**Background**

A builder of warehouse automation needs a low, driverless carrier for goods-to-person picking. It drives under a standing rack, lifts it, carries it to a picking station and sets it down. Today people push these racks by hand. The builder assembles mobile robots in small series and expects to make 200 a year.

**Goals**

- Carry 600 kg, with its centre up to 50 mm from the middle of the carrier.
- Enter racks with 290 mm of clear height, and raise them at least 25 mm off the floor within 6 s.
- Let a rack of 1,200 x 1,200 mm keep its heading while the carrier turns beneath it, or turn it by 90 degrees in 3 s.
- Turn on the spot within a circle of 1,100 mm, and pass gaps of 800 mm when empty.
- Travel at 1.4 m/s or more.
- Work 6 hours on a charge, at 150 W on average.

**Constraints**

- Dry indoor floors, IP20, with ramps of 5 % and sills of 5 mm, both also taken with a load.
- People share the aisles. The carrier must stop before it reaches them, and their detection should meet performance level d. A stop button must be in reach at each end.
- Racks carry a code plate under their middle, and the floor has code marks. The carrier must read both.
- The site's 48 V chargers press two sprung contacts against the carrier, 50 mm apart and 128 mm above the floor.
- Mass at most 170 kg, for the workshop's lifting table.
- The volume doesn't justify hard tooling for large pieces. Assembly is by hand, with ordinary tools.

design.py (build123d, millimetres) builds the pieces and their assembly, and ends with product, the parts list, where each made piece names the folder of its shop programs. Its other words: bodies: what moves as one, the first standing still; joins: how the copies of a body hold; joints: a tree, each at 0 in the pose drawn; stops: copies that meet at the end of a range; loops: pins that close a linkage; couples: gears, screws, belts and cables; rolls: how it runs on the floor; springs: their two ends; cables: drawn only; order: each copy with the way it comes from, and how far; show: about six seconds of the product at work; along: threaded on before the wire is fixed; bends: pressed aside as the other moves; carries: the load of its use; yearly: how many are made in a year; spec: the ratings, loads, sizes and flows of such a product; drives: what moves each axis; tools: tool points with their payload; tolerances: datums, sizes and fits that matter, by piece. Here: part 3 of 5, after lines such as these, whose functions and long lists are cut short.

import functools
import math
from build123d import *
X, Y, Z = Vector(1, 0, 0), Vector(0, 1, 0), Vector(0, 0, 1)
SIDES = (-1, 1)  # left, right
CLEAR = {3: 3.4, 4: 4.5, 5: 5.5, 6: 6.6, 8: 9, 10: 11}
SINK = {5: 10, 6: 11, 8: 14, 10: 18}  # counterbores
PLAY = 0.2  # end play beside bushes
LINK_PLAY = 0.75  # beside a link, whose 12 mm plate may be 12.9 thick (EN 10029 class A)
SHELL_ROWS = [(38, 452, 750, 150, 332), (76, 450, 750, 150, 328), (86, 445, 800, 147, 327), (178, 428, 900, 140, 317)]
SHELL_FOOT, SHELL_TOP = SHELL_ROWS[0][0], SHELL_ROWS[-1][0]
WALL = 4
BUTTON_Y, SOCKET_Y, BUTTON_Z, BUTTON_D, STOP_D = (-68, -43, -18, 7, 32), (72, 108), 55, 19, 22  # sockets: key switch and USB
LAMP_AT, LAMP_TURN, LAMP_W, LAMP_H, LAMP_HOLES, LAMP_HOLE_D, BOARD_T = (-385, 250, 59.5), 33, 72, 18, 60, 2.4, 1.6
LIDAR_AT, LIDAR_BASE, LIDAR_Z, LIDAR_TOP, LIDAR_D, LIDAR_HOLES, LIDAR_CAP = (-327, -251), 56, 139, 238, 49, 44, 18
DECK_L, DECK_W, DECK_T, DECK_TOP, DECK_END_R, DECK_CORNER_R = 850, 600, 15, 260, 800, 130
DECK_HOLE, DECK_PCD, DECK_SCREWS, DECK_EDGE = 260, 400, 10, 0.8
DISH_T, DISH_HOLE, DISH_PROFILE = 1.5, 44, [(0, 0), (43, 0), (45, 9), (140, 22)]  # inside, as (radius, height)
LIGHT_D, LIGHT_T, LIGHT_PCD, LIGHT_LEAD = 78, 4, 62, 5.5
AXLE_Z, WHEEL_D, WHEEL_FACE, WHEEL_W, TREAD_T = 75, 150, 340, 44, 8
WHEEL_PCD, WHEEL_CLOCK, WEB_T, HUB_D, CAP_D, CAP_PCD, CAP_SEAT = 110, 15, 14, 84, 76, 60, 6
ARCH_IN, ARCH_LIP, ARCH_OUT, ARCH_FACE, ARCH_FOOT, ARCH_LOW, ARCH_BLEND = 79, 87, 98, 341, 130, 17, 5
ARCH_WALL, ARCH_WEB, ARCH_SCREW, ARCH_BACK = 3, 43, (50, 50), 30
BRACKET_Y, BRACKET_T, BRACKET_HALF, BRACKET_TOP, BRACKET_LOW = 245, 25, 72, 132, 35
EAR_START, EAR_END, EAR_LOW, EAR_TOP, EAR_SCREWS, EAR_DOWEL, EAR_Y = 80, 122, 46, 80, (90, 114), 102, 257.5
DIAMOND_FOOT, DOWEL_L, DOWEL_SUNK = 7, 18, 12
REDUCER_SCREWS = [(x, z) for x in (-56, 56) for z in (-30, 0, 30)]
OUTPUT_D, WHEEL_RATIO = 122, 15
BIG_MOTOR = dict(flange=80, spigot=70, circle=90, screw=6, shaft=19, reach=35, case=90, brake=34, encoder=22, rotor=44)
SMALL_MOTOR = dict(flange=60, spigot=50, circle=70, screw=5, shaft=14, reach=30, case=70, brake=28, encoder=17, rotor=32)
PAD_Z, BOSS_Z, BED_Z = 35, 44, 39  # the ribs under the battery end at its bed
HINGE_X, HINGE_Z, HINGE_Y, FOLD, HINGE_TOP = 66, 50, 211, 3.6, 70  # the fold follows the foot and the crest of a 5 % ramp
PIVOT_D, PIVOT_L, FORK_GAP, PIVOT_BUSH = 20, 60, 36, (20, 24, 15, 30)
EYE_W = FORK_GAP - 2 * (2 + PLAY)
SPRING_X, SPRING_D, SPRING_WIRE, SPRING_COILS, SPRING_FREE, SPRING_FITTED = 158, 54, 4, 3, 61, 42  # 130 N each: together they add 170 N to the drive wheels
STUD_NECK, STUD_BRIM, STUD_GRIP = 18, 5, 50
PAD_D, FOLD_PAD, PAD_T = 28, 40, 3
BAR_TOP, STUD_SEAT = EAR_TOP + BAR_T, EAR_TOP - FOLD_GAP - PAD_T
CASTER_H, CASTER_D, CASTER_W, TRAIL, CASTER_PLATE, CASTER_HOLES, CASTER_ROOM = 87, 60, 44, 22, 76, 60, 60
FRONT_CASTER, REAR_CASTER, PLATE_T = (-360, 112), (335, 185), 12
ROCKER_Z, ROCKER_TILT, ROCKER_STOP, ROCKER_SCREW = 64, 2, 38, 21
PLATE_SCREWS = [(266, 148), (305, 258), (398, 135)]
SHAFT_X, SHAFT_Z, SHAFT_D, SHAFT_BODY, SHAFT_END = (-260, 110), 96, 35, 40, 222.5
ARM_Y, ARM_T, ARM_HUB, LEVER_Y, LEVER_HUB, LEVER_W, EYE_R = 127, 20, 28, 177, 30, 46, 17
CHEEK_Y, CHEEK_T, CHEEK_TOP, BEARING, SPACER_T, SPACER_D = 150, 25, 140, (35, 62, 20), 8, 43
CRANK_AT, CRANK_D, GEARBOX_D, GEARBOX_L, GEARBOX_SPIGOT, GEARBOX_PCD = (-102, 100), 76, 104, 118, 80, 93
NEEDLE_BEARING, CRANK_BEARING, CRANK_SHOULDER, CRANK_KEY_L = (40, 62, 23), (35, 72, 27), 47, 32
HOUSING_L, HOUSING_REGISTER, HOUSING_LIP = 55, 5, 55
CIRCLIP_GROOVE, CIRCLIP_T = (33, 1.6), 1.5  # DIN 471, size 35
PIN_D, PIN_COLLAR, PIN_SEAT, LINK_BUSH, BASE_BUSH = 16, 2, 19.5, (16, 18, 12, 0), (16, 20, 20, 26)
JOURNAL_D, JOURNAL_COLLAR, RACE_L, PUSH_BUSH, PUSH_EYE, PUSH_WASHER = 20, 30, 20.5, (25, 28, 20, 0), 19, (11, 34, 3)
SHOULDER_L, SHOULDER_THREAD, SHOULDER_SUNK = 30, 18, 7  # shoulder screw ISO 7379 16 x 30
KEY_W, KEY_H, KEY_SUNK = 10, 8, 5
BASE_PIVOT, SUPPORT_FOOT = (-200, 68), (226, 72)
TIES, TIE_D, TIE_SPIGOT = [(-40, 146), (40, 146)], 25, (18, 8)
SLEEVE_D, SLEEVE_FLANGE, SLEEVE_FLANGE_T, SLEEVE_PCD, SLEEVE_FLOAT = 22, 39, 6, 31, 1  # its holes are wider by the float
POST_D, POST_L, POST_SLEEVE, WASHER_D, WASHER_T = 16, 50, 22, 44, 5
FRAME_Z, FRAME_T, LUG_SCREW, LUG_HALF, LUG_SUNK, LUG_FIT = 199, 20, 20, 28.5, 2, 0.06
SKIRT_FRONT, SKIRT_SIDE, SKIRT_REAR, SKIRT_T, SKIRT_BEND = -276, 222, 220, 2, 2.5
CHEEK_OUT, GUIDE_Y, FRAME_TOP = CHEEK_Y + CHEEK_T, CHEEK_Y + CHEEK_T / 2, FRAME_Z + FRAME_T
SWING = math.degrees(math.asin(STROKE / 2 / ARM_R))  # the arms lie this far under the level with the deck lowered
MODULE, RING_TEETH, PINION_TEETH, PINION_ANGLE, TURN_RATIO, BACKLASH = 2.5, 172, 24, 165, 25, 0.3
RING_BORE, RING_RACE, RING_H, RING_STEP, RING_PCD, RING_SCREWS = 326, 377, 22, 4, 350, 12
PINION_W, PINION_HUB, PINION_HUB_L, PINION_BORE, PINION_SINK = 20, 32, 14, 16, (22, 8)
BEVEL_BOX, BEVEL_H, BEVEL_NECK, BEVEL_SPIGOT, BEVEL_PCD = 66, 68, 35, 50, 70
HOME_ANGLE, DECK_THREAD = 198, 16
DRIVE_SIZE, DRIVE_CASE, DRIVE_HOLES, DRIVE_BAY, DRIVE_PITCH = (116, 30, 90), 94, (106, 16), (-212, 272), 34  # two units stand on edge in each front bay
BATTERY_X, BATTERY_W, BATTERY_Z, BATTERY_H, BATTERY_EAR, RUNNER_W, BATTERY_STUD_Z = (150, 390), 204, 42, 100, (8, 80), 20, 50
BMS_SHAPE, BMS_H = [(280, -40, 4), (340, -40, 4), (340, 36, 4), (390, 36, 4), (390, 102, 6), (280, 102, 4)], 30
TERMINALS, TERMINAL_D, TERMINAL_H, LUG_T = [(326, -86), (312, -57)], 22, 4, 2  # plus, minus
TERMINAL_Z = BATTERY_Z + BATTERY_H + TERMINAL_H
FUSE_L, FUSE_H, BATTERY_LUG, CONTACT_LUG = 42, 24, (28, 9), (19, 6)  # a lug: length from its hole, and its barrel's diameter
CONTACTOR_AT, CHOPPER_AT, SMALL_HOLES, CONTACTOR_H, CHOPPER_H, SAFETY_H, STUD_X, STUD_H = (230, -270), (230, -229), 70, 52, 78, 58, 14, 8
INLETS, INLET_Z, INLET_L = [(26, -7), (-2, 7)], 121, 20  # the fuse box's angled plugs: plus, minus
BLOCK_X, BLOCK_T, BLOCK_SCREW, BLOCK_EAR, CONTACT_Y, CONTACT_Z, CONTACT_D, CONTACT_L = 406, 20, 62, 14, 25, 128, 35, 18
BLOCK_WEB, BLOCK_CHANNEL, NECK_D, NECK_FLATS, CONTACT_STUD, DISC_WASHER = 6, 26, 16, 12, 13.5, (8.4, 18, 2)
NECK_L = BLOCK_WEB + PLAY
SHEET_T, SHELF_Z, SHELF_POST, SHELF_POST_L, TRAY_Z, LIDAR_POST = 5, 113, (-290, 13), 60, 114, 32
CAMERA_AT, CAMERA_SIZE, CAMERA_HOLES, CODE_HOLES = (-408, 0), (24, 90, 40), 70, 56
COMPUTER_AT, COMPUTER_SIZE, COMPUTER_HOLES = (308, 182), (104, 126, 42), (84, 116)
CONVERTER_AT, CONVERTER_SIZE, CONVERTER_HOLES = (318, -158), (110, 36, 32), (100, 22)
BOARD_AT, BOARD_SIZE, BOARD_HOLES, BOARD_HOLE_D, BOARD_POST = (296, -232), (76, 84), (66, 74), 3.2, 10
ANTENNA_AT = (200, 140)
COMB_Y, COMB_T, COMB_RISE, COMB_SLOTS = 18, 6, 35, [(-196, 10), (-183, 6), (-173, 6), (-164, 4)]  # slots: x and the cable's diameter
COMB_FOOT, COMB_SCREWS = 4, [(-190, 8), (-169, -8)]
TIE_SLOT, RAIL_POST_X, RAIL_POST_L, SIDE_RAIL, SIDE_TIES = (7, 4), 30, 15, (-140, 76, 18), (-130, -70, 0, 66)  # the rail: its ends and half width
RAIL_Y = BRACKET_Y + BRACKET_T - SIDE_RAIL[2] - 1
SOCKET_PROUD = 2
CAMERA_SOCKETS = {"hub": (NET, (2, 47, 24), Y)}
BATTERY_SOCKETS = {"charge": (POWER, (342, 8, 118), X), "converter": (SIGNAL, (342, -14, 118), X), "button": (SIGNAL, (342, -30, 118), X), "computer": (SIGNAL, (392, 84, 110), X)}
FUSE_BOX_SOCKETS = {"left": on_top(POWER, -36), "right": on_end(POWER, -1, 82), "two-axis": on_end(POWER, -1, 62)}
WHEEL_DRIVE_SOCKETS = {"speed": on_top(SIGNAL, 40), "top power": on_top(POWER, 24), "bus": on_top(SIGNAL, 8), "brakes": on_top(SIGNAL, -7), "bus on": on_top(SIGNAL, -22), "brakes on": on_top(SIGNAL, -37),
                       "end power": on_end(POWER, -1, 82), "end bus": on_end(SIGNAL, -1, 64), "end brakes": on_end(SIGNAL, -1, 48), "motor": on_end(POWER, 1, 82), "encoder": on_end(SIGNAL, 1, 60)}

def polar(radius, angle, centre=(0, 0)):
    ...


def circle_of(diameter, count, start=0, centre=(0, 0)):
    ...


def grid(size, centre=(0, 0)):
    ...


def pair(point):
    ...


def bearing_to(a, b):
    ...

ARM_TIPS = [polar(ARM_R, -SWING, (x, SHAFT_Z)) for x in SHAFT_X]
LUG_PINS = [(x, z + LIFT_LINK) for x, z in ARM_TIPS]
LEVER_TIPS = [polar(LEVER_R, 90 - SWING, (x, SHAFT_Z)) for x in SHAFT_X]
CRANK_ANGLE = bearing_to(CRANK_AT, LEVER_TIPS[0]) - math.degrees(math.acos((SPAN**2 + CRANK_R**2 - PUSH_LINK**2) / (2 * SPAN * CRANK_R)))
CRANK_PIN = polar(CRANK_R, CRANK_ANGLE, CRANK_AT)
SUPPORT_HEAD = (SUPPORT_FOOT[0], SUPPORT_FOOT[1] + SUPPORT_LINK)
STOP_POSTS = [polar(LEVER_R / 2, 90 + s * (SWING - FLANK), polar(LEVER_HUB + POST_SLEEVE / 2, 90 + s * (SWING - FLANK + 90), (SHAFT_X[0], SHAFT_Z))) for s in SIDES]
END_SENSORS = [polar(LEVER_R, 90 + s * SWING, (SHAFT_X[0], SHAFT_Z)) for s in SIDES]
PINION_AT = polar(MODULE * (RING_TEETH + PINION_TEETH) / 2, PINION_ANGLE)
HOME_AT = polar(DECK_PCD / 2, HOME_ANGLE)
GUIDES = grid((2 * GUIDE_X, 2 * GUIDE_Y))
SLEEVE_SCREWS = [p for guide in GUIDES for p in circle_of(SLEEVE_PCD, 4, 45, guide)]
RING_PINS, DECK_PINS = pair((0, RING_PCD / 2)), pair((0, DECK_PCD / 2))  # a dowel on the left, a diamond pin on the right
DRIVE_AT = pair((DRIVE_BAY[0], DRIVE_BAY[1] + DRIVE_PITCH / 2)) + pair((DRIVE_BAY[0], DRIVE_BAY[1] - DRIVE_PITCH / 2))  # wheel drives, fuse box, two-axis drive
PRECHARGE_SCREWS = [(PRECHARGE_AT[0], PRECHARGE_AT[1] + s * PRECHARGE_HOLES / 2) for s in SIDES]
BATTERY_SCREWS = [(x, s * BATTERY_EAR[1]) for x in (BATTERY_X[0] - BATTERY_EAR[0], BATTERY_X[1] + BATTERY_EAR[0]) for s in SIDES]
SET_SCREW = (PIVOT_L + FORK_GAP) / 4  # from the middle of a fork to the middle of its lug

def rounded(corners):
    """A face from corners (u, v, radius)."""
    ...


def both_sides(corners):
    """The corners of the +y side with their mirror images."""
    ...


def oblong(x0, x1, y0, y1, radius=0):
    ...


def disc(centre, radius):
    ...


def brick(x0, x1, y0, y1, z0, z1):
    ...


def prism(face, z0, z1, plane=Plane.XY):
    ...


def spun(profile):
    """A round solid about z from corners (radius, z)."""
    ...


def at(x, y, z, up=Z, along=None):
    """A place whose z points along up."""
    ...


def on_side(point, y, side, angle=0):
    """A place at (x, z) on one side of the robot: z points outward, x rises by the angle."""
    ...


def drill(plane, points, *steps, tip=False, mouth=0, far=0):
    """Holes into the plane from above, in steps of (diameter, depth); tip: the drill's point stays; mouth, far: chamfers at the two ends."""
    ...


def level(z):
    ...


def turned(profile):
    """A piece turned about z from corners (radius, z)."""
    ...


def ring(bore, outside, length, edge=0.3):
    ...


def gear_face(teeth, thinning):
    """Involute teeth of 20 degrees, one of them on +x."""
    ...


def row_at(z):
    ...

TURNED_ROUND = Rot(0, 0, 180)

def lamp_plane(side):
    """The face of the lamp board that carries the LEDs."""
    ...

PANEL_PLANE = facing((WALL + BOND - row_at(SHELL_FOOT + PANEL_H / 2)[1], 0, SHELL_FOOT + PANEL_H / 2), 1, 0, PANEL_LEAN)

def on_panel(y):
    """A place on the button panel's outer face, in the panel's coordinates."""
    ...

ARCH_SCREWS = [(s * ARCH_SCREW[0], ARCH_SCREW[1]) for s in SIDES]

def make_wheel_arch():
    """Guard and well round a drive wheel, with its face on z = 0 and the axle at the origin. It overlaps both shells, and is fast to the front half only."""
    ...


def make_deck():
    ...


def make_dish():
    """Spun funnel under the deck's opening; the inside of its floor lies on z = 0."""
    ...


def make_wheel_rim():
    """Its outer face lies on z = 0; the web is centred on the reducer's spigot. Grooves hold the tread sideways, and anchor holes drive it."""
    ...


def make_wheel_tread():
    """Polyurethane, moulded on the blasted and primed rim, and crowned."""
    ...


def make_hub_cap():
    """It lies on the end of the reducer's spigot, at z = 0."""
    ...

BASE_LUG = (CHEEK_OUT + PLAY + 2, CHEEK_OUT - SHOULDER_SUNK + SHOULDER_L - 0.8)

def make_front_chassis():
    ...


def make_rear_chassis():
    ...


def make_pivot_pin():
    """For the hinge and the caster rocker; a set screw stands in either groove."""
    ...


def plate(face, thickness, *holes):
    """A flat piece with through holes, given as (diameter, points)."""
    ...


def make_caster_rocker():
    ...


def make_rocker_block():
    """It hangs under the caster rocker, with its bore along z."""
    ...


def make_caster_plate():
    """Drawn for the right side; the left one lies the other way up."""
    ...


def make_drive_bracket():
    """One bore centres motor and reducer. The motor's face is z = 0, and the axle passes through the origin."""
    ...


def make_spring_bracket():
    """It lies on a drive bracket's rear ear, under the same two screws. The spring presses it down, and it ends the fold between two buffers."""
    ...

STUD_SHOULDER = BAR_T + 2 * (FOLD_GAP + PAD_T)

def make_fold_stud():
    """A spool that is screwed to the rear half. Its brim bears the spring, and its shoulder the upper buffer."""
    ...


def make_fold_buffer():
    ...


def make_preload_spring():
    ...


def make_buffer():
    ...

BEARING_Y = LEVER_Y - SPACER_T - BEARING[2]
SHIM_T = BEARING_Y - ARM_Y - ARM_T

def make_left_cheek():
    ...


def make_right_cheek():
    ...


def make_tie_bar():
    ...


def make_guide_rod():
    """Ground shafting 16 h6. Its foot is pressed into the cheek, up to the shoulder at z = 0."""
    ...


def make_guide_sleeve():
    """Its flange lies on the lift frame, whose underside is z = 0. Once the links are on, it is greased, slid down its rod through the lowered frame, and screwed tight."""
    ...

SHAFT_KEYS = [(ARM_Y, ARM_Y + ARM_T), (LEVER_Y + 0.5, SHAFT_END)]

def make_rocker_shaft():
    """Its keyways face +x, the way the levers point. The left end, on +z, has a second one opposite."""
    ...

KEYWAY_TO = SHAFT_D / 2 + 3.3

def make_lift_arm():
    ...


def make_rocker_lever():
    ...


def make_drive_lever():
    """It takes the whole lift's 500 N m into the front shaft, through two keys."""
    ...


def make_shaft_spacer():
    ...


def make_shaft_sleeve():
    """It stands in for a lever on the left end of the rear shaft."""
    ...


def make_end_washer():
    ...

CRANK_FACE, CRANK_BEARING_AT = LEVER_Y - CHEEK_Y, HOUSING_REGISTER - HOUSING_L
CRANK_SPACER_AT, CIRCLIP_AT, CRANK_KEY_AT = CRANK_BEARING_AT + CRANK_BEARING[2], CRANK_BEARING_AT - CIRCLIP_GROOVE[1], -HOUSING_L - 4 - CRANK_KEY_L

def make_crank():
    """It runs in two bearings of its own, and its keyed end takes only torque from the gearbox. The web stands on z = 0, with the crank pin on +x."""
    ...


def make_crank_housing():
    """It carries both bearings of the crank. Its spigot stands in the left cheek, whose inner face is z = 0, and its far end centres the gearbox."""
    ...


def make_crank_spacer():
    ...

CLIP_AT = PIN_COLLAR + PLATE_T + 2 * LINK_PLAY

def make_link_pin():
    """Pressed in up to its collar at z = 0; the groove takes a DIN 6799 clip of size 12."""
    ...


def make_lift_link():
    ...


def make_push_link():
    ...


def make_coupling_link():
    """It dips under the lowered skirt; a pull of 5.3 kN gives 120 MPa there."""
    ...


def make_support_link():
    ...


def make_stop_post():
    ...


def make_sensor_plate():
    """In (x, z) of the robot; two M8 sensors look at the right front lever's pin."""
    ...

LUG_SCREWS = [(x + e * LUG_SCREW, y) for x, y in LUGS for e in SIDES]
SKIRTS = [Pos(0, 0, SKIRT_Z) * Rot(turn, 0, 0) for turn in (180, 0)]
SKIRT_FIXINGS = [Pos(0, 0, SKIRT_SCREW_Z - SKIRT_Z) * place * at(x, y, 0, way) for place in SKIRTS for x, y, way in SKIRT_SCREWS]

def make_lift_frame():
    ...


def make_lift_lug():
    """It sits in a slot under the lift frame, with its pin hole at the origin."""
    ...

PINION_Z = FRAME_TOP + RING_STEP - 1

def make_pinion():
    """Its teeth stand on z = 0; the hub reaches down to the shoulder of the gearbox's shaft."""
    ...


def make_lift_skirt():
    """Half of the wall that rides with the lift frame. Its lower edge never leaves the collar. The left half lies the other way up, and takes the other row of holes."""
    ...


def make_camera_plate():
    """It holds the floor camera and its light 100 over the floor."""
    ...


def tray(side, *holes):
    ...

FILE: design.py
def make_power_tray():
    return tray(-1, (4, grid(CONVERTER_HOLES, CONVERTER_AT) + PRECHARGE_SCREWS), (3, grid(BOARD_HOLES, BOARD_AT)))


def make_control_tray():
    return tray(1, (4, grid(COMPUTER_HOLES, COMPUTER_AT)))


def make_cable_comb():
    """It holds one end of the lift's cable loop. The cables snap into its slots; its foot is screwed down at z = 0."""
    left, right, top = COMB_SLOTS[0][0] - 9, COMB_SLOTS[-1][0] + 6, COMB_RISE + 7
    with BuildPart() as comb:
        with BuildSketch(Plane.XZ):
            add(oblong(left, right, 0, top))
            for x, d in COMB_SLOTS:
                with Locations((x, COMB_RISE)):
                    Circle(d / 2, mode=Mode.SUBTRACT)
                    Rectangle(d - 1, top, align=(Align.CENTER, Align.MIN), mode=Mode.SUBTRACT)
        extrude(amount=COMB_T / 2, both=True)
        extrude(oblong(left, right, -12, 12, 2), amount=COMB_FOOT)
        drill(level(COMB_FOOT), COMB_SCREWS, (CLEAR[4], COMB_FOOT))
    return comb.part


BLOCK_TOP = CONTACT_Z + 20 - BATTERY_Z
BLOCK_CONTACTS = [(s * CONTACT_Y, CONTACT_Z - BATTERY_Z) for s in SIDES]


def block_channels():
    """Each holds one pole's lug and nut, and lets its lead out upward."""
    half = BLOCK_CHANNEL / 2
    return [oblong(u - half, u + half, v - half, BLOCK_TOP + half, 8) for u, v in BLOCK_CONTACTS]


def block_slots():
    """They keep the contacts' necks from turning."""
    wide, high = NECK_FLATS / 2 + 0.1, NECK_D / 2 + 0.2
    return [oblong(u - wide, u + wide, v - high, v + high, 3) for u, v in BLOCK_CONTACTS]


def make_charging_block():
    """An insulating post for the two contacts, in (y, height)."""
    wide, ear = CONTACT_Y + 21, BLOCK_SCREW + 8
    half = [(ear, 0, 0), (ear, BLOCK_EAR, 2), (wide, BLOCK_EAR, 6), (wide, BLOCK_TOP, 5)]
    with BuildPart() as block:
        extrude(rounded(half + [(-u, v, r) for u, v, r in reversed(half)]), amount=BLOCK_T, dir=Z)
        extrude(block_channels(), amount=BLOCK_T - BLOCK_WEB, dir=Z, mode=Mode.SUBTRACT)
        extrude(block_slots(), amount=BLOCK_T, dir=Z, mode=Mode.SUBTRACT)
        drill(Plane(at(0, BLOCK_EAR, BLOCK_T / 2, Y, X)), [(s * BLOCK_SCREW, 0) for s in SIDES], (9, BLOCK_EAR))
    return block.part


def make_charging_contact():
    """Its neck is longer than the block's web: nut and spring washer press the lug on the copper, and no plastic lies in the joint. Two flats take the nut's torque."""
    r, neck, end = CONTACT_D / 2, NECK_D / 2, NECK_L + CONTACT_STUD
    with BuildPart() as contact:
        add(turned([(0, -end), (3.2, -end), (4, 0.8 - end), (4, -NECK_L), (neck, -NECK_L), (neck, 0), (r, 0), (r, CONTACT_L - 1), (r - 1, CONTACT_L), (0, CONTACT_L)]))
        add([brick(s * NECK_FLATS / 2, s * r, -r, r, -NECK_L, 0) for s in SIDES], mode=Mode.SUBTRACT)
    return contact.part


def make_lamp_board():
    return plate(oblong(-LAMP_W / 2, LAMP_W / 2, -LAMP_H / 2, LAMP_H / 2), BOARD_T, (LAMP_HOLE_D, [(s * LAMP_HOLES / 2, 0) for s in SIDES]))


def make_distribution_board():
    return plate(oblong(-BOARD_SIZE[0] / 2, BOARD_SIZE[0] / 2, -BOARD_SIZE[1] / 2, BOARD_SIZE[1] / 2), BOARD_T, (BOARD_HOLE_D, grid(BOARD_HOLES)))



HEX_KEY = {3: 2.5, 4: 3, 5: 4, 6: 5, 8: 6, 10: 8}
HEAD_D = {3: 5.5, 4: 7, 5: 8.5, 6: 10, 8: 13, 10: 16}


def hexagon(across, z0, z1):
    radius = across / math.sqrt(3)
    return prism(Face(Wire.make_polygon([(*polar(radius, 60 * k), 0) for k in range(6)])), z0, z1)


def rod(diameter, z0, z1, centre=(0, 0)):
    return prism(disc(centre, diameter / 2), z0, z1)


def unit(solids, *cutters):
    """A bought part: plain solids, less plain cutters."""
    with BuildPart() as piece:
        add(solids)
        if cutters:
            add(list(cutters), mode=Mode.SUBTRACT)
    return piece.part


def shank(size, length):
    return [(0, -length), (size / 2 - 0.4, -length), (size / 2, 0.4 - length)]


def dowel():
    return unit(spun([(0, 0), (2.6, 0), (3, 0.4), (3, DOWEL_L - 0.6), (2.4, DOWEL_L), (0, DOWEL_L)]))


def diamond_pin():
    """Its foot is pressed in. Its head is relieved along x, and only keeps a piece from turning about its dowel."""
    foot = DIAMOND_FOOT / 2 + 0.01
    return unit([dowel(), spun([(0, 0), (foot - 0.4, 0), (foot, 0.4), (foot, DOWEL_SUNK), (0, DOWEL_SUNK)])], *[prism(rounded([(s * 0.8, -3, 0), (s * 4, -3, 0), (s * 4, 3, 0), (s * 0.8, 3, 0), (s * 2.2, 0, 0)]), DOWEL_SUNK, DOWEL_L) for s in SIDES])


@functools.cache
def cap_screw(size, length):
    head = HEAD_D[size] / 2
    return unit(spun(shank(size, length) + [(size / 2, 0), (head, 0), (head, 0.9 * size), (head - 0.1 * size, size), (0, size)]), hexagon(HEX_KEY[size], 0.45 * size, size))


@functools.cache
def button_screw(size, length):
    head, high = 0.95 * size, 0.55 * size
    return unit(spun(shank(size, length) + [(size / 2, 0), (head, 0), (head, 0.15 * high), (0.9 * head, 0.4 * high), (0.42 * head, high), (0, high)]), hexagon(0.6 * size, 0.3 * high, high))


def sunk_screw(size, length):
    return unit(spun(shank(size, length) + [(size / 2, -0.62 * size), (1.12 * size, 0), (0, 0)]), hexagon(0.6 * size, -0.4 * size, 0))


def tapping_screw(size, length):
    head = [(size / 2, 0), (0.95 * size, 0), (0.95 * size, 0.48 * size), (0.63 * size, 0.83 * size), (0, 0.83 * size)]
    slots = [brick(-a, a, -b, b, 0.4 * size, size) for a, b in ((0.45 * size, 0.1 * size), (0.1 * size, 0.45 * size))]
    return unit(spun([(0, -length), (0.1 * size, -length), (size / 2, 0.8 * size - length)] + head), *slots)


def set_screw(size, length):
    return unit(spun([(0, -length), (size / 2 - 1, -length), (size / 2, 1 - length), (size / 2, 0), (0, 0)]), hexagon(size / 2, -size / 2, 0))


def shoulder_screw():
    return unit([rod(24, 0, 11), rod(PIN_D - 0.04, -SHOULDER_L, 0), rod(12, -SHOULDER_L - SHOULDER_THREAD, -SHOULDER_L)], hexagon(8, 5, 11))


def nut(size, across, high):
    return unit(hexagon(across, 0, high), rod(size, 0, high))


def ring_nut(size, outside):
    return unit(rod(outside, 0, 4), rod(size, 0, 4))


@functools.cache
def standoff(size, length):
    return unit([hexagon(2 * size, 0, length), rod(size, -size - 3 * (size > 3) - 1, 0)], rod(size, length - min(12, length - 2), length))


def bush(bore, outside, length, flange):
    """Its mouth, or the underside of its flange, lies on z = 0."""
    long = length - 2 * bool(flange)
    body = spun([(0, -long), (outside / 2 - 0.4, -long), (outside / 2 + 0.02, 0.8 - long), (outside / 2 + 0.02, 0), (0, 0)])
    return unit([body, rod(flange, 0, 2)] if flange else body, rod(bore, -long, 2))


def e_clip():
    return unit(rod(23, 0, 1.3), rod(12, 0, 1.3), prism(rounded([(0, -5.2, 0), (7, -5.2, 0), (13, -8, 0), (13, 8, 0), (7, 5.2, 0), (0, 5.2, 0)]), 0, 1.3))


def circlip():
    bore = CIRCLIP_GROOVE[0]
    return unit(rod(bore + 8, 0, CIRCLIP_T), rod(bore, 0, CIRCLIP_T), brick(-bore, 0, -2, 2, 0, CIRCLIP_T))


def bearing_rings(bore, outside, width):
    """The outer and the inner ring."""
    split_d = (bore + outside) / 2 - 2.5
    return ring(split_d, outside, width), ring(bore, split_d - 0.05, width)


def key(length):
    """It lies in a shaft along z, and stands out toward +x."""
    return unit(brick(SHAFT_D / 2 - KEY_SUNK, SHAFT_D / 2 - KEY_SUNK + KEY_H, -KEY_W / 2, KEY_W / 2, 0, length))


def shaft_key(diameter, z0, z1, play=0):
    return brick(0, diameter / 2 + 2 + play, -2.5 - play, 2.5 + play, z0, z1)


def servo_motor(m):
    """Stator, rotor, brake and encoder; the flange lies on z = 0, the shaft points up and the sockets stand on +y."""
    half, holes = m["flange"] / 2, circle_of(m["circle"], 4, 45)
    notch = m["circle"] / 2 / math.sqrt(2) - HEAD_D[m["screw"]] / 2 - 1
    corners = [(half, notch, 2), (notch, notch, 3), (notch, half, 2)]
    section = rounded([(*polar(math.hypot(u, v), math.degrees(math.atan2(v, u)) + 90 * k), r) for k in range(4) for u, v, r in corners])
    case, brake, end = -m["case"], -m["case"] - m["brake"], -m["case"] - m["brake"] - m["encoder"]
    bore = m["shaft"] + 0.1
    stator = unit([prism(oblong(-half, half, -half, half, 4), -8, 0), prism(section, case, -8), rod(m["spigot"] - 0.04, 0, 3), brick(-12, 12, half - 1, half + 17, -34, -9)],
                  rod(bore, case, 3), rod(m["rotor"] + 1, case + 10, -14), *[rod(CLEAR[m["screw"]], -8, 0, p) for p in holes])
    rotor = unit([rod(m["shaft"], brake - 8, m["reach"]), rod(m["rotor"], case + 11, -15), shaft_key(m["shaft"], m["reach"] - 14, m["reach"] - 1)])
    return stator, rotor, unit(prism(section, brake, case), rod(bore, brake, case)), unit(rod(2 * notch + 10, end, brake), rod(bore, brake - 9, brake))


def input_hub(m, z0, z1, shaft_end):
    """A gearbox's input: a keyed hub for the motor's shaft, which comes from below."""
    return unit([rod(m["shaft"] + 14, z0, z1), input_collar(m, z0)], rod(m["shaft"], z0, shaft_end + 1), shaft_key(m["shaft"], z0, shaft_end + 1, 0.02))


def input_collar(m, z0, play=0):
    return rod(m["shaft"] + 24 + 2 * play, z0 + 10 - play, z0 + 18 + play)

FLANGE_Z = WHEEL_FACE - WEB_T - BRACKET_Y - BRACKET_T
SPIGOT_Z = FLANGE_Z + WEB_T - CAP_SEAT


def wheel_reducer():
    """Housing, output and input; it sits on the bracket's outer face at z = 0."""
    flange = (oblong(-70, 70, -41, 41) & disc((0, 0), 75)).face()
    housing = unit([prism(flange, 0, 14), rod(82, 14, FLANGE_Z - 13), rod(BIG_MOTOR["spigot"] - 0.04, -8, 0)],
                   rod(33.1, -8, 25), input_collar(BIG_MOTOR, -8, 0.05), rod(66, 24, 34), rod(60.1, 34, FLANGE_Z), *[rod(8, 0, 14, p) for p in REDUCER_SCREWS])
    output = unit([rod(65.9, 24.5, 33.9), rod(60, 33.9, FLANGE_Z - 12), rod(OUTPUT_D, FLANGE_Z - 12, FLANGE_Z), rod(HUB_D - 0.04, FLANGE_Z, SPIGOT_Z)],
                  *[rod(6, FLANGE_Z - 12, FLANGE_Z, p) for p in circle_of(WHEEL_PCD, 6)], *[rod(3, SPIGOT_Z - 9, SPIGOT_Z, p) for p in circle_of(CAP_PCD, 6, 30)])
    return housing, output, input_hub(BIG_MOTOR, -8, 24, BIG_MOTOR["reach"] - BRACKET_T)


def lift_gearbox():
    """Housing, hollow output and input; it sits on the crank's housing at z = 0."""
    back, floor = -GEARBOX_L, CRANK_KEY_AT + HOUSING_L - 1
    housing = unit([rod(GEARBOX_D, back + 28, 0), rod(86, back, back + 28), rod(GEARBOX_SPIGOT - 0.04, 0, HOUSING_REGISTER - PLAY)],
                   rod(64, 0, HOUSING_REGISTER), rod(55.1, -20, 0), rod(74, -42, -20), rod(28.1, back, -42), input_collar(SMALL_MOTOR, back + 5, 0.05), rod(SMALL_MOTOR["spigot"], back, back + 4),
                   *[rod(6, -14, 0, p) for p in circle_of(GEARBOX_PCD, 6)], *[rod(5, back, back + 12, p) for p in circle_of(SMALL_MOTOR["circle"], 4, 45)])
    output = unit([rod(55, -20.1, -1), rod(73.9, -41.9, -20.1)], rod(SHAFT_D, floor, 0), brick(0, KEYWAY_TO, -KEY_W / 2, KEY_W / 2, floor, 0))
    return housing, output, input_hub(SMALL_MOTOR, back + 5, -42.4, back + SMALL_MOTOR["reach"])


BEVEL_AXIS, BEVEL_END = -BEVEL_H + BEVEL_BOX / 2, BEVEL_BOX / 2 + BEVEL_NECK
PINION_SEAT = PINION_Z - PINION_HUB_L - FRAME_Z
TURN_SHAFT = PINION_Z + PINION_W - PINION_SINK[1] - FRAME_Z - 0.5
BEVEL_INPUT = at(0, -BEVEL_END, BEVEL_AXIS, Y, -Z)  # where its motor sits


def turn_gearbox():
    """Housing, output shaft and input; it hangs under the lift frame at z = 0, and takes its motor from -y."""
    half, inlet = BEVEL_BOX / 2, BEVEL_END - 11
    motor_side = [BEVEL_INPUT * c for c in (rod(28.1, 0, BEVEL_END), input_collar(SMALL_MOTOR, 5, 0.05), rod(SMALL_MOTOR["spigot"], 0, 4), *[rod(5, 0, 12, p) for p in circle_of(SMALL_MOTOR["circle"], 4, 45)])]
    housing = unit([prism(oblong(-half, half, -half, half, 5), -BEVEL_H, 0), BEVEL_INPUT * prism(oblong(-30, 30, -30, 30, 4), 0, BEVEL_NECK + 1), rod(BEVEL_SPIGOT - 0.04, 0, 5)],
                   rod(20.1, -BEVEL_H + 8, 5), rod(36, -16, -8), *motor_side, *[rod(5, -12, 0, p) for p in circle_of(BEVEL_PCD, 4, 45)])
    output = unit([rod(20, -BEVEL_H + 8.1, PINION_SEAT), rod(35.9, -15.9, -8.1), rod(PINION_BORE - 0.02, PINION_SEAT, TURN_SHAFT), shaft_key(PINION_BORE, PINION_SEAT + 2, TURN_SHAFT - 1)],
                  rod(6, TURN_SHAFT - 16, TURN_SHAFT))
    return housing, output, input_hub(SMALL_MOTOR, 5, inlet, SMALL_MOTOR["reach"])


def slewing_ring():
    """The fixed inner and the geared outer ring, standing on z = 0. The outer one's holes are blind, so that one dimple alone breaks its underside and marks home."""
    race, top = RING_RACE / 2, RING_STEP + RING_H
    inner = unit([rod(RING_RACE - 0.1, 0, RING_H), rod(RING_RACE + 7.9, 9.05, 16.95)], rod(RING_BORE, 0, RING_H), *[rod(6, 0, 8, p) for p in RING_PINS],
                 *[c for p in circle_of(RING_PCD, RING_SCREWS, 15) for c in (rod(CLEAR[8], 0, RING_H, p), rod(SINK[8], RING_H - 11, RING_H, p))])
    teeth = gear_face(RING_TEETH, 0).rotate(Axis.Z, PINION_ANGLE + 180 / RING_TEETH)
    outer = unit(prism(teeth, RING_STEP, top), rod(2 * race, 0, top), rod(2 * race + 8, 9, 17), rod(10, RING_STEP, RING_STEP + 4, HOME_AT),
                 *[rod(8, top - DECK_THREAD, top, p) for p in circle_of(DECK_PCD, DECK_SCREWS)], *[rod(d, top - DOWEL_SUNK, top, p) for d, p in zip((6, DIAMOND_FOOT), DECK_PINS)])
    return inner, outer


def caster():
    """Top plate, swivel and twin wheel, standing on the floor and trailing toward +x."""
    half, axle = CASTER_PLATE / 2, at(TRAIL, 0, CASTER_D / 2, Y)
    top = unit([prism(oblong(-half, half, -half, half, 8), CASTER_H - 5, CASTER_H), rod(64, CASTER_H - 13, CASTER_H - 5)], rod(20.1, CASTER_H - 13, CASTER_H - 8), rod(30.1, CASTER_H - 8, CASTER_H - 3),
               *[rod(CLEAR[8], CASTER_H - 5, CASTER_H, p) for p in grid((CASTER_HOLES, CASTER_HOLES))])
    blade = rounded([(-24, 68, 0), (TRAIL - 10, 16, 8), (TRAIL + 16, 20, 8), (28, 68, 0)])
    swivel = unit([rod(62, 65, CASTER_H - 13.05), rod(20, 70, CASTER_H - 7), rod(30, CASTER_H - 7.95, CASTER_H - 3.05), prism(blade, -4, 4, Plane.XZ)], axle * rod(12.1, -5, 5))
    r, w = CASTER_D / 2, CASTER_W / 2
    tyre = [(6, 4.1), (r - 2, 4.1), (r, 6), (r, w - 2), (r - 2, w), (0, w)]
    return top, swivel, unit(axle * spun([(a, -b) for a, b in reversed(tyre)] + tyre))


def housed(size, holes, body, *sockets, hole=CLEAR[4]):
    """An electric unit: a body on a foot plate of 4 with screw holes."""
    foot = prism(oblong(-size[0] / 2, size[0] / 2, -size[1] / 2, size[1] / 2, 3), 0, 4)
    case = prism(oblong(-body[0] / 2, body[0] / 2, -body[1] / 2, body[1] / 2, 2), 4, size[2])
    return unit([foot, case, *sockets], *[rod(hole, 0, 4, p) for p in holes])


def socket_place(mouth, way):
    return at(*mouth, way, X if way.Y else Y)


def socket_bodies(sockets):
    return [socket_place(mouth, way) * brick(-wide / 2, wide / 2, -high / 2, high / 2, -SOCKET_PROUD - 1, 0) for (wide, high, _), mouth, way in sockets.values()]


def bay_unit(sockets, *more):
    """A servo drive or the fuse box: a book-shaped case with sockets along its top and at its ends."""
    return housed(DRIVE_SIZE, grid(DRIVE_HOLES), (DRIVE_CASE, DRIVE_SIZE[1]), *socket_bodies(sockets), *more)


def fuse_box():
    """With the two angled plugs of its supply."""
    return bay_unit(FUSE_BOX_SOCKETS, *[s for p in INLETS for s in (rod(15, DRIVE_SIZE[2], INLET_Z + 8, p), at(*p, INLET_Z, X) * rod(12, 0, INLET_L))])


def studded(wide, long, high):
    """Contactor or brake chopper: a case with two power studs."""
    return housed((80, wide, high), [(s * SMALL_HOLES / 2, 0) for s in SIDES], (long, wide), *[rod(12, high, high + STUD_H, (s * STUD_X, 0)) for s in SIDES])


def cable_lug(length, barrel):
    """Its palm lies on z = 0, and its barrel points along +x."""
    return unit([rod(17, 0, LUG_T), brick(0, length, -barrel / 3, barrel / 3, 0, LUG_T), at(0, 0, barrel / 2 + 0.2, X) * rod(barrel, 10.5, length)], rod(8.4, 0, LUG_T))


def terminal_fuse():
    """Its bar is bolted on the battery's plus terminal at z = 0; the lead leaves the covered fuse along +x."""
    return unit([prism(oblong(-10, FUSE_L, -10, 10, 3), 0, LUG_T), prism(oblong(13, FUSE_L, -12, 12, 3), -TERMINAL_H, FUSE_H)], rod(8.4, 0, LUG_T))


def battery():
    """It slides on two runners. Its front ears are flared forks that go under two studs. Terminals, protection and sockets are on its lid, and a handle folds against its back."""
    (x0, x1), reach = BATTERY_X, BATTERY_EAR[0]
    tip, forks, terminal = x0 - 2 * reach, Pos(0, 0, BATTERY_STUD_Z - BATTERY_Z), BATTERY_H + TERMINAL_H
    nose = rounded([(x0, 0, 0), (x0, 4, 0), (tip + 3, 4, 0), (tip, 2.8, 0), (tip, 1.2, 0), (tip + 3, 0, 0)])
    ears = [forks * prism(nose, y - 10, y + 10, Plane.XZ) for _, y in BATTERY_SCREWS[:2]] + [brick(x - reach, x + reach, y - 10, y + 10, 0, 4) for x, y in BATTERY_SCREWS[2:]]
    slot = rounded(both_sides([(-reach, 7.5, 0), (4 - reach, 4.3, 0), (4.5, 4.3, 0)]))
    handle = prism((oblong(-56, 56, 28, 70, 12) - oblong(-48, 48, 36, 62, 5)).face(), x1, x1 + 8, Plane.YZ)
    lid = [prism(rounded(BMS_SHAPE), BATTERY_H, BATTERY_H + BMS_H), *socket_bodies(BATTERY_SOCKETS), *[rod(TERMINAL_D, BATTERY_H, terminal, p) for p in TERMINALS]]
    return unit([prism(oblong(x0, x1, -BATTERY_W / 2, BATTERY_W / 2, 6), 0, BATTERY_H), *ears, handle, *lid], *[rod(8, terminal - 15, terminal, p) for p in TERMINALS],
                *[rod(CLEAR[6], 0, 4, p) for p in BATTERY_SCREWS[2:]], *[forks * Pos(*p) * prism(slot, 0, 4) for p in BATTERY_SCREWS[:2]])


def battery_stud():
    """Its shoulder stands on z = 0."""
    return unit([rod(6, -9, 0), rod(8, 0, 4.2), rod(13, 4.2, 7.3)], brick(-7, 7, -0.8, 0.8, 5.8, 7.3))


def lidar():
    """Its head stands out of the cover and scans through the slit under the deck."""
    half, base, top, r = LIDAR_BASE / 2, SHELL_TOP - 5 - LIDAR_Z, LIDAR_TOP - LIDAR_Z, LIDAR_D / 2
    holes = grid((LIDAR_HOLES, LIDAR_HOLES))
    collar, window = [(r - 1, base), (r - 1, base + 6), (r - 2, base + 7)], [(r - 4, base + 7), (r - 1.5, top - LIDAR_CAP)]
    head = spun([(0, base), *collar, *window, (r, top - LIDAR_CAP), (r, top - 2), (r - 2, top), (0, top)])
    return unit([prism(oblong(-half, half, -half, half, 6), 0, base), head], *[c for p in holes for c in (rod(CLEAR[3], 0, 5, p), rod(7, 5, base, p))])


def code_camera():
    """It looks along +z through its flange at z = 0; for the deck it has a long lens."""
    flange = prism(oblong(-CODE_HOLES / 2 - 10, CODE_HOLES / 2 + 10, -20, 20, 5), -4, 0)
    return flange, prism(oblong(-20, 20, -20, 20, 4), -36, -4)


def floor_camera():
    return unit([*code_camera(), rod(36, 0, 6)], *[rod(CLEAR[4], -4, 0, (s * CODE_HOLES / 2, 0)) for s in SIDES])


def deck_camera():
    top = FRAME_T + DISH_T + LIGHT_T - 1
    return unit([*code_camera(), rod(DISH_HOLE - 2, 0, top)], rod(DISH_HOLE - 8, top - 1, top), *[rod(CLEAR[4], -4, 0, (s * (CODE_HOLES / 2 + 4), 0)) for s in SIDES])


def ring_light():
    return unit(rod(LIGHT_D, 0, LIGHT_T), rod(DISH_HOLE, 0, LIGHT_T), *[c for p in circle_of(LIGHT_PCD, 4, 45) for c in (rod(CLEAR[3], 0, 2, p), rod(6, 2, LIGHT_T, p))])


def depth_camera():
    x, y, z = CAMERA_SIZE
    eyes = [at(-x / 2, e * 26, z / 2, X) * rod(d, 0, 1.5) for e, d in ((-1, 14), (0, 20), (1, 14))]
    return unit([prism(oblong(-x / 2, x / 2, -y / 2, y / 2, 1), 0, z), *socket_bodies(CAMERA_SOCKETS)], *eyes, *[rod(4, 0, 8, p) for p in pair((0, CAMERA_HOLES / 2))])


def panel_button(socket=False):
    """Its bezel lies on z = 0."""
    r, back = BUTTON_D / 2, -16 if socket else -24
    body = spun([(0, back), (r - 2, back), (r - 2, -14), (r, -14), (r, 0), (r + 1.5, 0), (r + 1.5, 1), (r, 2), (r - 2, 2), (r - 2, 1), (r - 3, 1), (r - 3, 2), (0, 2)])
    return unit(body, brick(-4.5, 4.5, -1.7, 1.7, -6, 2)) if socket else unit(body)


def key_switch():
    return unit(panel_button(), brick(-1, 1, -4.5, 4.5, -10, 2))


def stop_button():
    r = STOP_D / 2
    return unit(spun([(0, -22), (r - 2, -22), (r - 2, -12), (r, -12), (r, 0), (14, 0), (14, 8.5), (9, 10.5), (9, 16.5), (14, 17.5), (15, 23.5), (13, 28.5), (7, 30.5), (0, 31)]))


# ---------------------------------------------------------------- places; of each pair the left one comes first

CORNERS = [(k, side) for k in (0, 1) for side in SIDES]  # shaft, side
LEVERS = [(0, 1), (1, 1)]
DRIVES = [on_side((0, AXLE_Z), BRACKET_Y, side, 90 + 90 * side) for side in SIDES]
REDUCERS = [place * Pos(0, 0, BRACKET_T) for place in DRIVES]
OUTPUTS = [place * Rot(0, 0, WHEEL_CLOCK) for place in REDUCERS]
WHEELS = [place * Pos(0, 0, FLANGE_Z + WEB_T) for place in OUTPUTS]
CASTERS = pair(FRONT_CASTER) + pair(REAR_CASTER)
HINGES = [on_side((HINGE_X, HINGE_Z), HINGE_Y, side) for side in SIDES] + [at(FRONT_CASTER[0], 0, ROCKER_Z, X, Y)]
SPRINGS = pair((SPRING_X, EAR_Y))
LIFT_DRIVE = on_side(CRANK_AT, CHEEK_Y, -1)
LIFT_GEAR = LIFT_DRIVE * Pos(0, 0, -HOUSING_L)
LIFT_MOTOR = LIFT_GEAR * Pos(0, 0, -GEARBOX_L)
on_crank = lambda z: LIFT_DRIVE * Pos(0, 0, z) * Rot(0, 0, CRANK_ANGLE)
TURN_DRIVE = Pos(*PINION_AT, FRAME_Z)
TURN_MOTOR = TURN_DRIVE * BEVEL_INPUT * Rot(0, 0, 180)
PINION = Pos(*PINION_AT, PINION_Z) * Rot(0, 0, PINION_ANGLE + 180)
on_shaft = lambda k, side, y: on_side((SHAFT_X[k], SHAFT_Z), y, side, 90 - SWING)
inboard = lambda point, side: at(point[0], side * ARM_Y, point[1], -side * Y, X)
PINS = ([inboard(tips[k], side) for tips in (ARM_TIPS, LUG_PINS) for k, side in CORNERS] + [on_side(LEVER_TIPS[k], LEVER_Y + ARM_T, side) for k, side in LEVERS]
        + [on_side(p, CHEEK_OUT, side) for p in (SUPPORT_HEAD, SUPPORT_FOOT) for side in SIDES])
JOURNALS = [on_side(p, LEVER_Y + ARM_T + PIN_COLLAR, -1) for p in (LEVER_TIPS[0], CRANK_PIN)]
PUSH_PLAY = (RACE_L - PUSH_BUSH[2]) / 2
LEVER_KEYS = [on_shaft(k, s, SHAFT_KEYS[1][0]) for k, s in LEVERS] + [on_shaft(0, -1, SHAFT_KEYS[1][0]) * turn for turn in (Location(), TURNED_ROUND)]
RING_DOWELS, RING_DIAMONDS = ([Pos(*pins[k], z - DOWEL_SUNK) * Rot(0, 0, 90) for pins, z in ((RING_PINS, FRAME_TOP), (DECK_PINS, DECK_TOP - DECK_T))] for k in (0, 1))
LINK_AT = PIN_COLLAR + LINK_PLAY
LIDAR = Pos(*LIDAR_AT, LIDAR_Z) * Rot(0, 0, -45)
SPEAKER = Pos(LIDAR_AT[0], -LIDAR_AT[1], BOSS_Z) * Rot(0, 0, 45)
LAMPS = [turn * lamp_plane(side).location for turn in (Location(), TURNED_ROUND) for side in SIDES]
PANEL = [PANEL_PLANE.location * on_panel(y) for y in BUTTON_Y + SOCKET_Y]
SENSORS = [at(x, CHEEK_OUT + POST_L + SHEET_T, z, Y) for x, z in END_SENSORS] + [at(*HOME_AT, FRAME_Z, -Z)]
SENSOR_TIPS = [LEVER_Y + ARM_T + CLIP_AT + 5.5 - CHEEK_OUT - POST_L - SHEET_T] * 2 + [-FRAME_T - RING_STEP + 1.5]
SENSOR_L = 36
CONTACTS = [at(BLOCK_X + BLOCK_T, s * CONTACT_Y, CONTACT_Z, X, Y) for s in SIDES]
CONTACT_LUGS = [at(BLOCK_X + BLOCK_T - NECK_L, s * CONTACT_Y, CONTACT_Z, -X, Z) for s in SIDES]
PLUS, MINUS = (at(*p, TERMINAL_Z, Z, -X) for p in TERMINALS)
TRAY_TOP, SHELF_TOP, PLATE_TOP, POST_TOP = TRAY_Z + SHEET_T, SHELF_Z + SHEET_T, CASTER_H + PLATE_T, SHELL_TOP - WALL
WELL_Z, RAIL_Z, CROSS_Z = BOSS_Z + SHELF_POST_L, BRACKET_TOP + RAIL_POST_L, PAD_Z + POST_TOP - BOSS_Z
RAIL_POSTS = [(e * RAIL_POST_X, s * RAIL_Y) for s in SIDES for e in SIDES]
WALL_LEAN = (SHELL_ROWS[2][4] - SHELL_ROWS[3][4]) / (SHELL_TOP - SHELL_ROWS[2][0])
ANTENNAS = [at(ANTENNA_AT[0], s * (row_at(ANTENNA_AT[1])[4] - WALL), ANTENNA_AT[1], (0, -s, -WALL_LEAN), X) for s in SIDES]
FLIP = Rot(180, 0, 0)


def spots(points, z, place=Location()):
    return [place * Pos(u, v, z) for u, v in points]


def below(points, z, place=Location()):
    """Places for screws that go in from the underside."""
    return [p * FLIP for p in spots(points, z, place)]


if __name__ == "__main__":
    big_stator, big_rotor, big_brake, big_encoder = servo_motor(BIG_MOTOR)
    stator, rotor, brake, encoder = servo_motor(SMALL_MOTOR)
    reducer_housing, reducer_output, reducer_input = wheel_reducer()
    lift_housing, lift_output, lift_input = lift_gearbox()
    turn_housing, turn_output, turn_input = turn_gearbox()
    inner_ring, outer_ring = slewing_ring()
    caster_top, caster_swivel, caster_wheel = caster()
    (shaft_outer, shaft_inner), (needle_outer, needle_inner), (crank_outer, crank_inner) = (bearing_rings(*size) for size in (BEARING, NEEDLE_BEARING, CRANK_BEARING))
    button, sensor = panel_button(), unit(rod(8, 0, SENSOR_L))
    copies = lambda piece, places: [place * piece for place in places]
    assembly = Compound(children=[
        Location() * make_front_chassis(),  # Front chassis-1
        Location() * make_rear_chassis(),  # Rear chassis-1
        *copies(make_pivot_pin(), HINGES),  # Pivot pin
        *copies(bush(*PIVOT_BUSH), [p * turn * Pos(0, 0, EYE_W / 2) for p in HINGES for turn in (Location(), FLIP)]),  # Pivot bush
        *copies(set_screw(6, 10), spots(pair((HINGE_X, HINGE_Y + SET_SCREW)), HINGE_Z + 18.975) + spots([(FRONT_CASTER[0] - SET_SCREW, 0)], ROCKER_Z + 18.975)),  # Pivot set screw
        HINGES[2] * make_rocker_block(),  # Rocker block-1
        Pos(FRONT_CASTER[0], 0, CASTER_H) * make_caster_rocker(),  # Caster rocker-1
        *copies(cap_screw(8, 25), spots(pair((FRONT_CASTER[0], ROCKER_SCREW)), PLATE_TOP)),  # Rocker screw
        *copies(make_caster_plate(), [Pos(0, 0, PLATE_TOP) * FLIP, Pos(0, 0, CASTER_H)]),  # Caster plate
        *copies(cap_screw(8, 25), spots([(x, s * y) for s in SIDES for x, y in PLATE_SCREWS], PLATE_TOP)),  # Plate screw
        *copies(caster_top, spots(CASTERS, 0)),  # Caster top
        *copies(caster_swivel, spots(CASTERS, 0)),  # Caster swivel
        *copies(caster_wheel, spots(CASTERS, 0)),  # Caster wheel
        *copies(cap_screw(8, 16), below([p for c in CASTERS for p in grid((CASTER_HOLES, CASTER_HOLES), c)], CASTER_H - 5)),  # Caster screw
        *copies(make_drive_bracket(), DRIVES),  # Drive bracket
        *copies(cap_screw(8, 50), spots([(-x, s * EAR_Y) for s in SIDES for x in EAR_SCREWS], EAR_TOP)),  # Bracket screw
        *copies(dowel(), spots(pair((-EAR_DOWEL, EAR_Y)), EAR_LOW - DOWEL_SUNK) + RING_DOWELS),  # Dowel
        *copies(diamond_pin(), spots(pair((EAR_DOWEL, EAR_Y)), EAR_LOW - DOWEL_SUNK) + RING_DIAMONDS),  # Diamond pin
        *copies(big_stator, DRIVES),  # Wheel motor stator
        *copies(big_rotor, DRIVES),  # Wheel motor rotor
        *copies(big_brake, DRIVES),  # Wheel brake
        *copies(big_encoder, DRIVES),  # Wheel encoder
        *copies(cap_screw(6, 25), [p for d in DRIVES for p in below(circle_of(BIG_MOTOR["circle"], 4, 45), -8, d)]),  # Wheel motor screw
        *copies(reducer_housing, REDUCERS),  # Wheel reducer housing
        *copies(reducer_output, OUTPUTS),  # Wheel reducer output
        *copies(reducer_input, REDUCERS),  # Wheel reducer input
        *copies(cap_screw(8, 30), [p for d in DRIVES for p in below(REDUCER_SCREWS, 9, d)]),  # Reducer screw
        *copies(make_wheel_rim(), WHEELS),  # Wheel rim
        *copies(make_wheel_tread(), WHEELS),  # Wheel tread
        *copies(cap_screw(6, 16), [p for w in WHEELS for p in spots(circle_of(WHEEL_PCD, 6), -8, w)]),  # Wheel screw
        *copies(make_hub_cap(), [w * Pos(0, 0, -CAP_SEAT) for w in WHEELS]),  # Hub cap
        *copies(cap_screw(3, 10), [p for w in WHEELS for p in spots(circle_of(CAP_PCD, 6, 30), -2, w)]),  # Hub screw
        *copies(make_wheel_arch(), [d * Pos(0, 0, ARCH_FACE - BRACKET_Y) for d in DRIVES]),  # Wheel arch
        *copies(button_screw(4, 10), [p for d in REDUCERS for p in spots(ARCH_SCREWS, ARCH_WALL, d)]),  # Arch screw
        *copies(make_fold_stud(), spots(SPRINGS, STUD_SEAT)),  # Fold stud
        *copies(cap_screw(10, 70), spots(SPRINGS, STUD_SEAT + STUD_GRIP)),  # Fold stud screw
        *copies(make_preload_spring(), spots(SPRINGS, BAR_TOP)),  # Preload spring
        *copies(make_spring_bracket(), spots(pair((0, EAR_Y)), EAR_TOP)),  # Spring bracket
        *copies(cap_screw(8, 70), spots([(x, s * EAR_Y) for s in SIDES for x in EAR_SCREWS], BAR_TOP)),  # Spring bracket screw
        *copies(make_fold_buffer(), spots(SPRINGS, STUD_SEAT) + spots(SPRINGS, STUD_SEAT + STUD_SHOULDER - PAD_T)),  # Fold buffer
        *copies(make_buffer(), spots(GUIDES, CHEEK_TOP)),  # Buffer
        Pos(0, -CHEEK_Y, 0) * make_left_cheek(),  # Left cheek-1
        Pos(0, CHEEK_Y, 0) * make_right_cheek(),  # Right cheek-1
        *copies(make_tie_bar(), [on_side(p, 0, -1) for p in TIES]),  # Tie bar
        *copies(cap_screw(10, 35), [on_side(p, CHEEK_OUT, s) for s in SIDES for p in TIES]),  # Tie screw
        *copies(bush(*BASE_BUSH), [at(BASE_PIVOT[0], s * BASE_LUG[0], BASE_PIVOT[1], -s * Y) for s in SIDES]),  # Base bush
        *copies(shoulder_screw(), [on_side(BASE_PIVOT, CHEEK_OUT - SHOULDER_SUNK + SHOULDER_L, s) for s in SIDES]),  # Base pivot screw
        *copies(make_guide_rod(), spots(GUIDES, CHEEK_TOP)),  # Guide rod
        *copies(shaft_outer, [on_shaft(k, s, BEARING_Y) for k, s in CORNERS]),  # Bearing outer ring
        *copies(shaft_inner, [on_shaft(k, s, BEARING_Y) for k, s in CORNERS]),  # Bearing inner ring
        *copies(make_rocker_shaft(), [on_shaft(k, -1, 0) for k in (0, 1)]),  # Rocker shaft
        *copies(key(ARM_T), [on_shaft(k, s, SHAFT_KEYS[0][0]) for k, s in CORNERS]),  # Arm key
        *copies(key(SHAFT_END - SHAFT_KEYS[1][0]), LEVER_KEYS),  # Lever key
        *copies(make_lift_arm(), [on_side((SHAFT_X[k], SHAFT_Z), -s * ARM_Y - ARM_T * (s > 0), -1, -SWING) for k, s in CORNERS]),  # Lift arm
        *copies(ring(SHAFT_D + 0.1, 45, SHIM_T), [on_shaft(k, s, ARM_Y + ARM_T) for k, s in CORNERS]),  # Shaft shim
        *copies(make_shaft_spacer(), [on_shaft(k, s, LEVER_Y - SPACER_T) for k, s in CORNERS]),  # Shaft spacer
        *copies(make_rocker_lever(), [on_shaft(k, s, LEVER_Y) for k, s in LEVERS]),  # Rocker lever
        on_shaft(0, -1, LEVER_Y) * make_drive_lever(),  # Drive lever-1
        on_shaft(1, -1, LEVER_Y) * make_shaft_sleeve(),  # Shaft sleeve-1
        *copies(make_end_washer(), [on_shaft(k, s, LEVER_Y + LEVER_W) for k, s in CORNERS]),  # End washer
        *copies(cap_screw(10, 20), [on_shaft(k, s, LEVER_Y + LEVER_W + WASHER_T) for k, s in CORNERS]),  # End screw
        LIFT_GEAR * lift_housing,  # Lift gearbox housing-1
        on_crank(-HOUSING_L) * lift_output,  # Lift gearbox output-1
        LIFT_GEAR * lift_input,  # Lift gearbox input-1
        *copies(cap_screw(6, 90), spots(circle_of(GEARBOX_PCD, 6), CHEEK_T, LIFT_DRIVE)),  # Gearbox screw
        *copies(stator, [LIFT_MOTOR, TURN_MOTOR]),  # Servo stator
        *copies(rotor, [LIFT_MOTOR, TURN_MOTOR]),  # Servo rotor
        *copies(brake, [LIFT_MOTOR, TURN_MOTOR]),  # Servo brake
        *copies(encoder, [LIFT_MOTOR, TURN_MOTOR]),  # Servo encoder
        *copies(cap_screw(5, 16), [p for m in (LIFT_MOTOR, TURN_MOTOR) for p in below(circle_of(SMALL_MOTOR["circle"], 4, 45), -8, m)]),  # Servo screw
        LIFT_DRIVE * make_crank_housing(),  # Crank housing-1
        on_crank(CRANK_FACE) * make_crank(),  # Crank-1
        on_crank(0) * needle_outer,  # Needle bearing outer ring-1
        on_crank(0) * needle_inner,  # Needle bearing inner ring-1
        on_crank(CRANK_SPACER_AT) * make_crank_spacer(),  # Crank spacer-1
        on_crank(CRANK_BEARING_AT) * crank_outer,  # Crank bearing outer ring-1
        on_crank(CRANK_BEARING_AT) * crank_inner,  # Crank bearing inner ring-1
        on_crank(CIRCLIP_AT + 0.05) * circlip(),  # Crank circlip-1
        on_crank(CRANK_KEY_AT) * key(CRANK_KEY_L),  # Crank key-1
        *copies(make_link_pin(), PINS),  # Link pin
        *copies(bush(*LINK_BUSH), [p * Pos(0, 0, LINK_AT + PLATE_T) for p in PINS]),  # Link bush
        *copies(e_clip(), [p * Pos(0, 0, CLIP_AT + 0.025) for p in PINS]),  # Link clip
        *copies(make_lift_link(), [at(ARM_TIPS[k][0], s * (ARM_Y - LINK_AT), ARM_TIPS[k][1], -s * Y, Z) for k, s in CORNERS]),  # Lift link
        on_side(CRANK_PIN, LEVER_Y + ARM_T + PIN_COLLAR + PUSH_PLAY, -1, bearing_to(CRANK_PIN, LEVER_TIPS[0])) * make_push_link(),  # Push link-1
        *copies(bush(*PUSH_BUSH), [p * Pos(0, 0, RACE_L - PUSH_PLAY) for p in JOURNALS]),  # Push bush
        *copies(ring(JOURNAL_D, PUSH_BUSH[0] - 0.05, RACE_L), JOURNALS),  # Journal race
        *copies(ring(*PUSH_WASHER), [p * Pos(0, 0, RACE_L) for p in JOURNALS]),  # Journal washer
        *copies(cap_screw(10, 30), [p * Pos(0, 0, RACE_L + PUSH_WASHER[2]) for p in JOURNALS]),  # Journal screw

        on_side(LEVER_TIPS[0], LEVER_Y + ARM_T + LINK_AT, 1) * make_coupling_link(),  # Coupling link-1
        *copies(make_support_link(), [on_side(SUPPORT_FOOT, CHEEK_OUT + LINK_AT, s, 90) for s in SIDES]),  # Support link
        *copies(make_stop_post(), [on_side(p, CHEEK_OUT, 1) for p in STOP_POSTS]),  # Stop post
        *copies(ring(POST_D - 1, POST_SLEEVE, ARM_T + 4), [on_side(p, CHEEK_OUT, 1) for p in STOP_POSTS]),  # Stop sleeve
        on_side((0, 0), -CHEEK_OUT - POST_L - SHEET_T, -1) * make_sensor_plate(),  # Sensor plate-1
        *copies(cap_screw(8, 70), [on_side(p, CHEEK_OUT + POST_L + SHEET_T, 1) for p in STOP_POSTS]),  # Post screw
        *copies(sensor, [p * Pos(0, 0, tip) for p, tip in zip(SENSORS, SENSOR_TIPS)]),  # Inductive sensor
        *copies(nut(8, 13, 4), SENSORS),  # Sensor nut
        Pos(0, 0, FRAME_Z) * make_lift_frame(),  # Lift frame-1
        *copies(make_guide_sleeve(), spots(GUIDES, FRAME_Z)),  # Guide sleeve
        *copies(cap_screw(4, 16), spots(SLEEVE_SCREWS, FRAME_TOP + SLEEVE_FLANGE_T)),  # Sleeve screw
        *copies(make_lift_lug(), [on_side(LUG_PINS[k], -s * ARM_Y - ARM_T * (s > 0), -1) for k, s in CORNERS]),  # Lift lug
        *copies(cap_screw(8, 25), spots(LUG_SCREWS, FRAME_TOP - 9)),  # Lug screw
        Pos(0, 0, FRAME_TOP) * inner_ring,  # Slewing inner ring-1
        Pos(0, 0, FRAME_TOP) * outer_ring,  # Slewing gear ring-1
        *copies(cap_screw(8, 25), spots(circle_of(RING_PCD, RING_SCREWS, 15), FRAME_TOP + RING_H - 11)),  # Ring screw
        TURN_DRIVE * turn_housing,  # Turn gearbox housing-1
        TURN_DRIVE * Rot(0, 0, PINION_ANGLE + 180) * turn_output,  # Turn gearbox output-1
        TURN_MOTOR * turn_input,  # Turn gearbox input-1
        *copies(cap_screw(5, 16), spots(circle_of(BEVEL_PCD, 4, 45, PINION_AT), FRAME_TOP - 12)),  # Turn gearbox screw
        PINION * make_pinion(),  # Pinion-1
        PINION * Pos(0, 0, PINION_W - PINION_SINK[1]) * unit(rod(18, 0, 1.6), rod(6.4, 0, 1.6)),  # Pinion washer-1
        PINION * Pos(0, 0, PINION_W - PINION_SINK[1] + 1.6) * cap_screw(6, 16),  # Pinion screw-1
        *copies(make_lift_skirt(), SKIRTS),  # Lift skirt
        *copies(sunk_screw(3, 8), [p * Pos(0, 0, SKIRT_T) for p in SKIRT_FIXINGS]),  # Skirt screw
        Pos(0, 0, FRAME_Z) * Rot(0, 0, 90) * deck_camera(),  # Deck camera-1
        Pos(0, 0, WELL_Z) * make_camera_plate(),  # Camera plate-1
        Pos(0, 0, WELL_Z + SHEET_T) * Rot(0, 0, 90) * FLIP * floor_camera(),  # Floor camera-1
        *copies(cap_screw(4, 8), spots(pair((0, CODE_HOLES / 2)), WELL_Z + SHEET_T + 4)),  # Floor camera screw
        *copies(cap_screw(4, 12), below(pair((0, CODE_HOLES / 2 + 4)), FRAME_Z - 4)),  # Camera screw
        Pos(0, 0, FRAME_TOP + DISH_T) * make_dish(),  # Dish-1
        *copies(ring_light(), [Pos(0, 0, FRAME_TOP + DISH_T), Pos(0, 0, WELL_Z) * FLIP]),  # Ring light
        *copies(cap_screw(3, 6), below(circle_of(LIGHT_PCD, 4, 45), WELL_Z - 2)),  # Light screw
        *copies(cap_screw(3, 10), spots(circle_of(LIGHT_PCD, 4, 45), FRAME_TOP + DISH_T + 2)),  # Dish screw
        Pos(0, 0, DECK_TOP - DECK_T) * make_deck(),  # Deck-1
        *copies(cap_screw(8, 20), spots(circle_of(DECK_PCD, DECK_SCREWS), DECK_TOP - 9)),  # Deck screw
        *copies(bay_unit(WHEEL_DRIVE_SOCKETS), spots(DRIVE_AT[:2], PAD_Z)),  # Servo drive
        Pos(*DRIVE_AT[2], PAD_Z) * fuse_box(),  # Fuse box-1
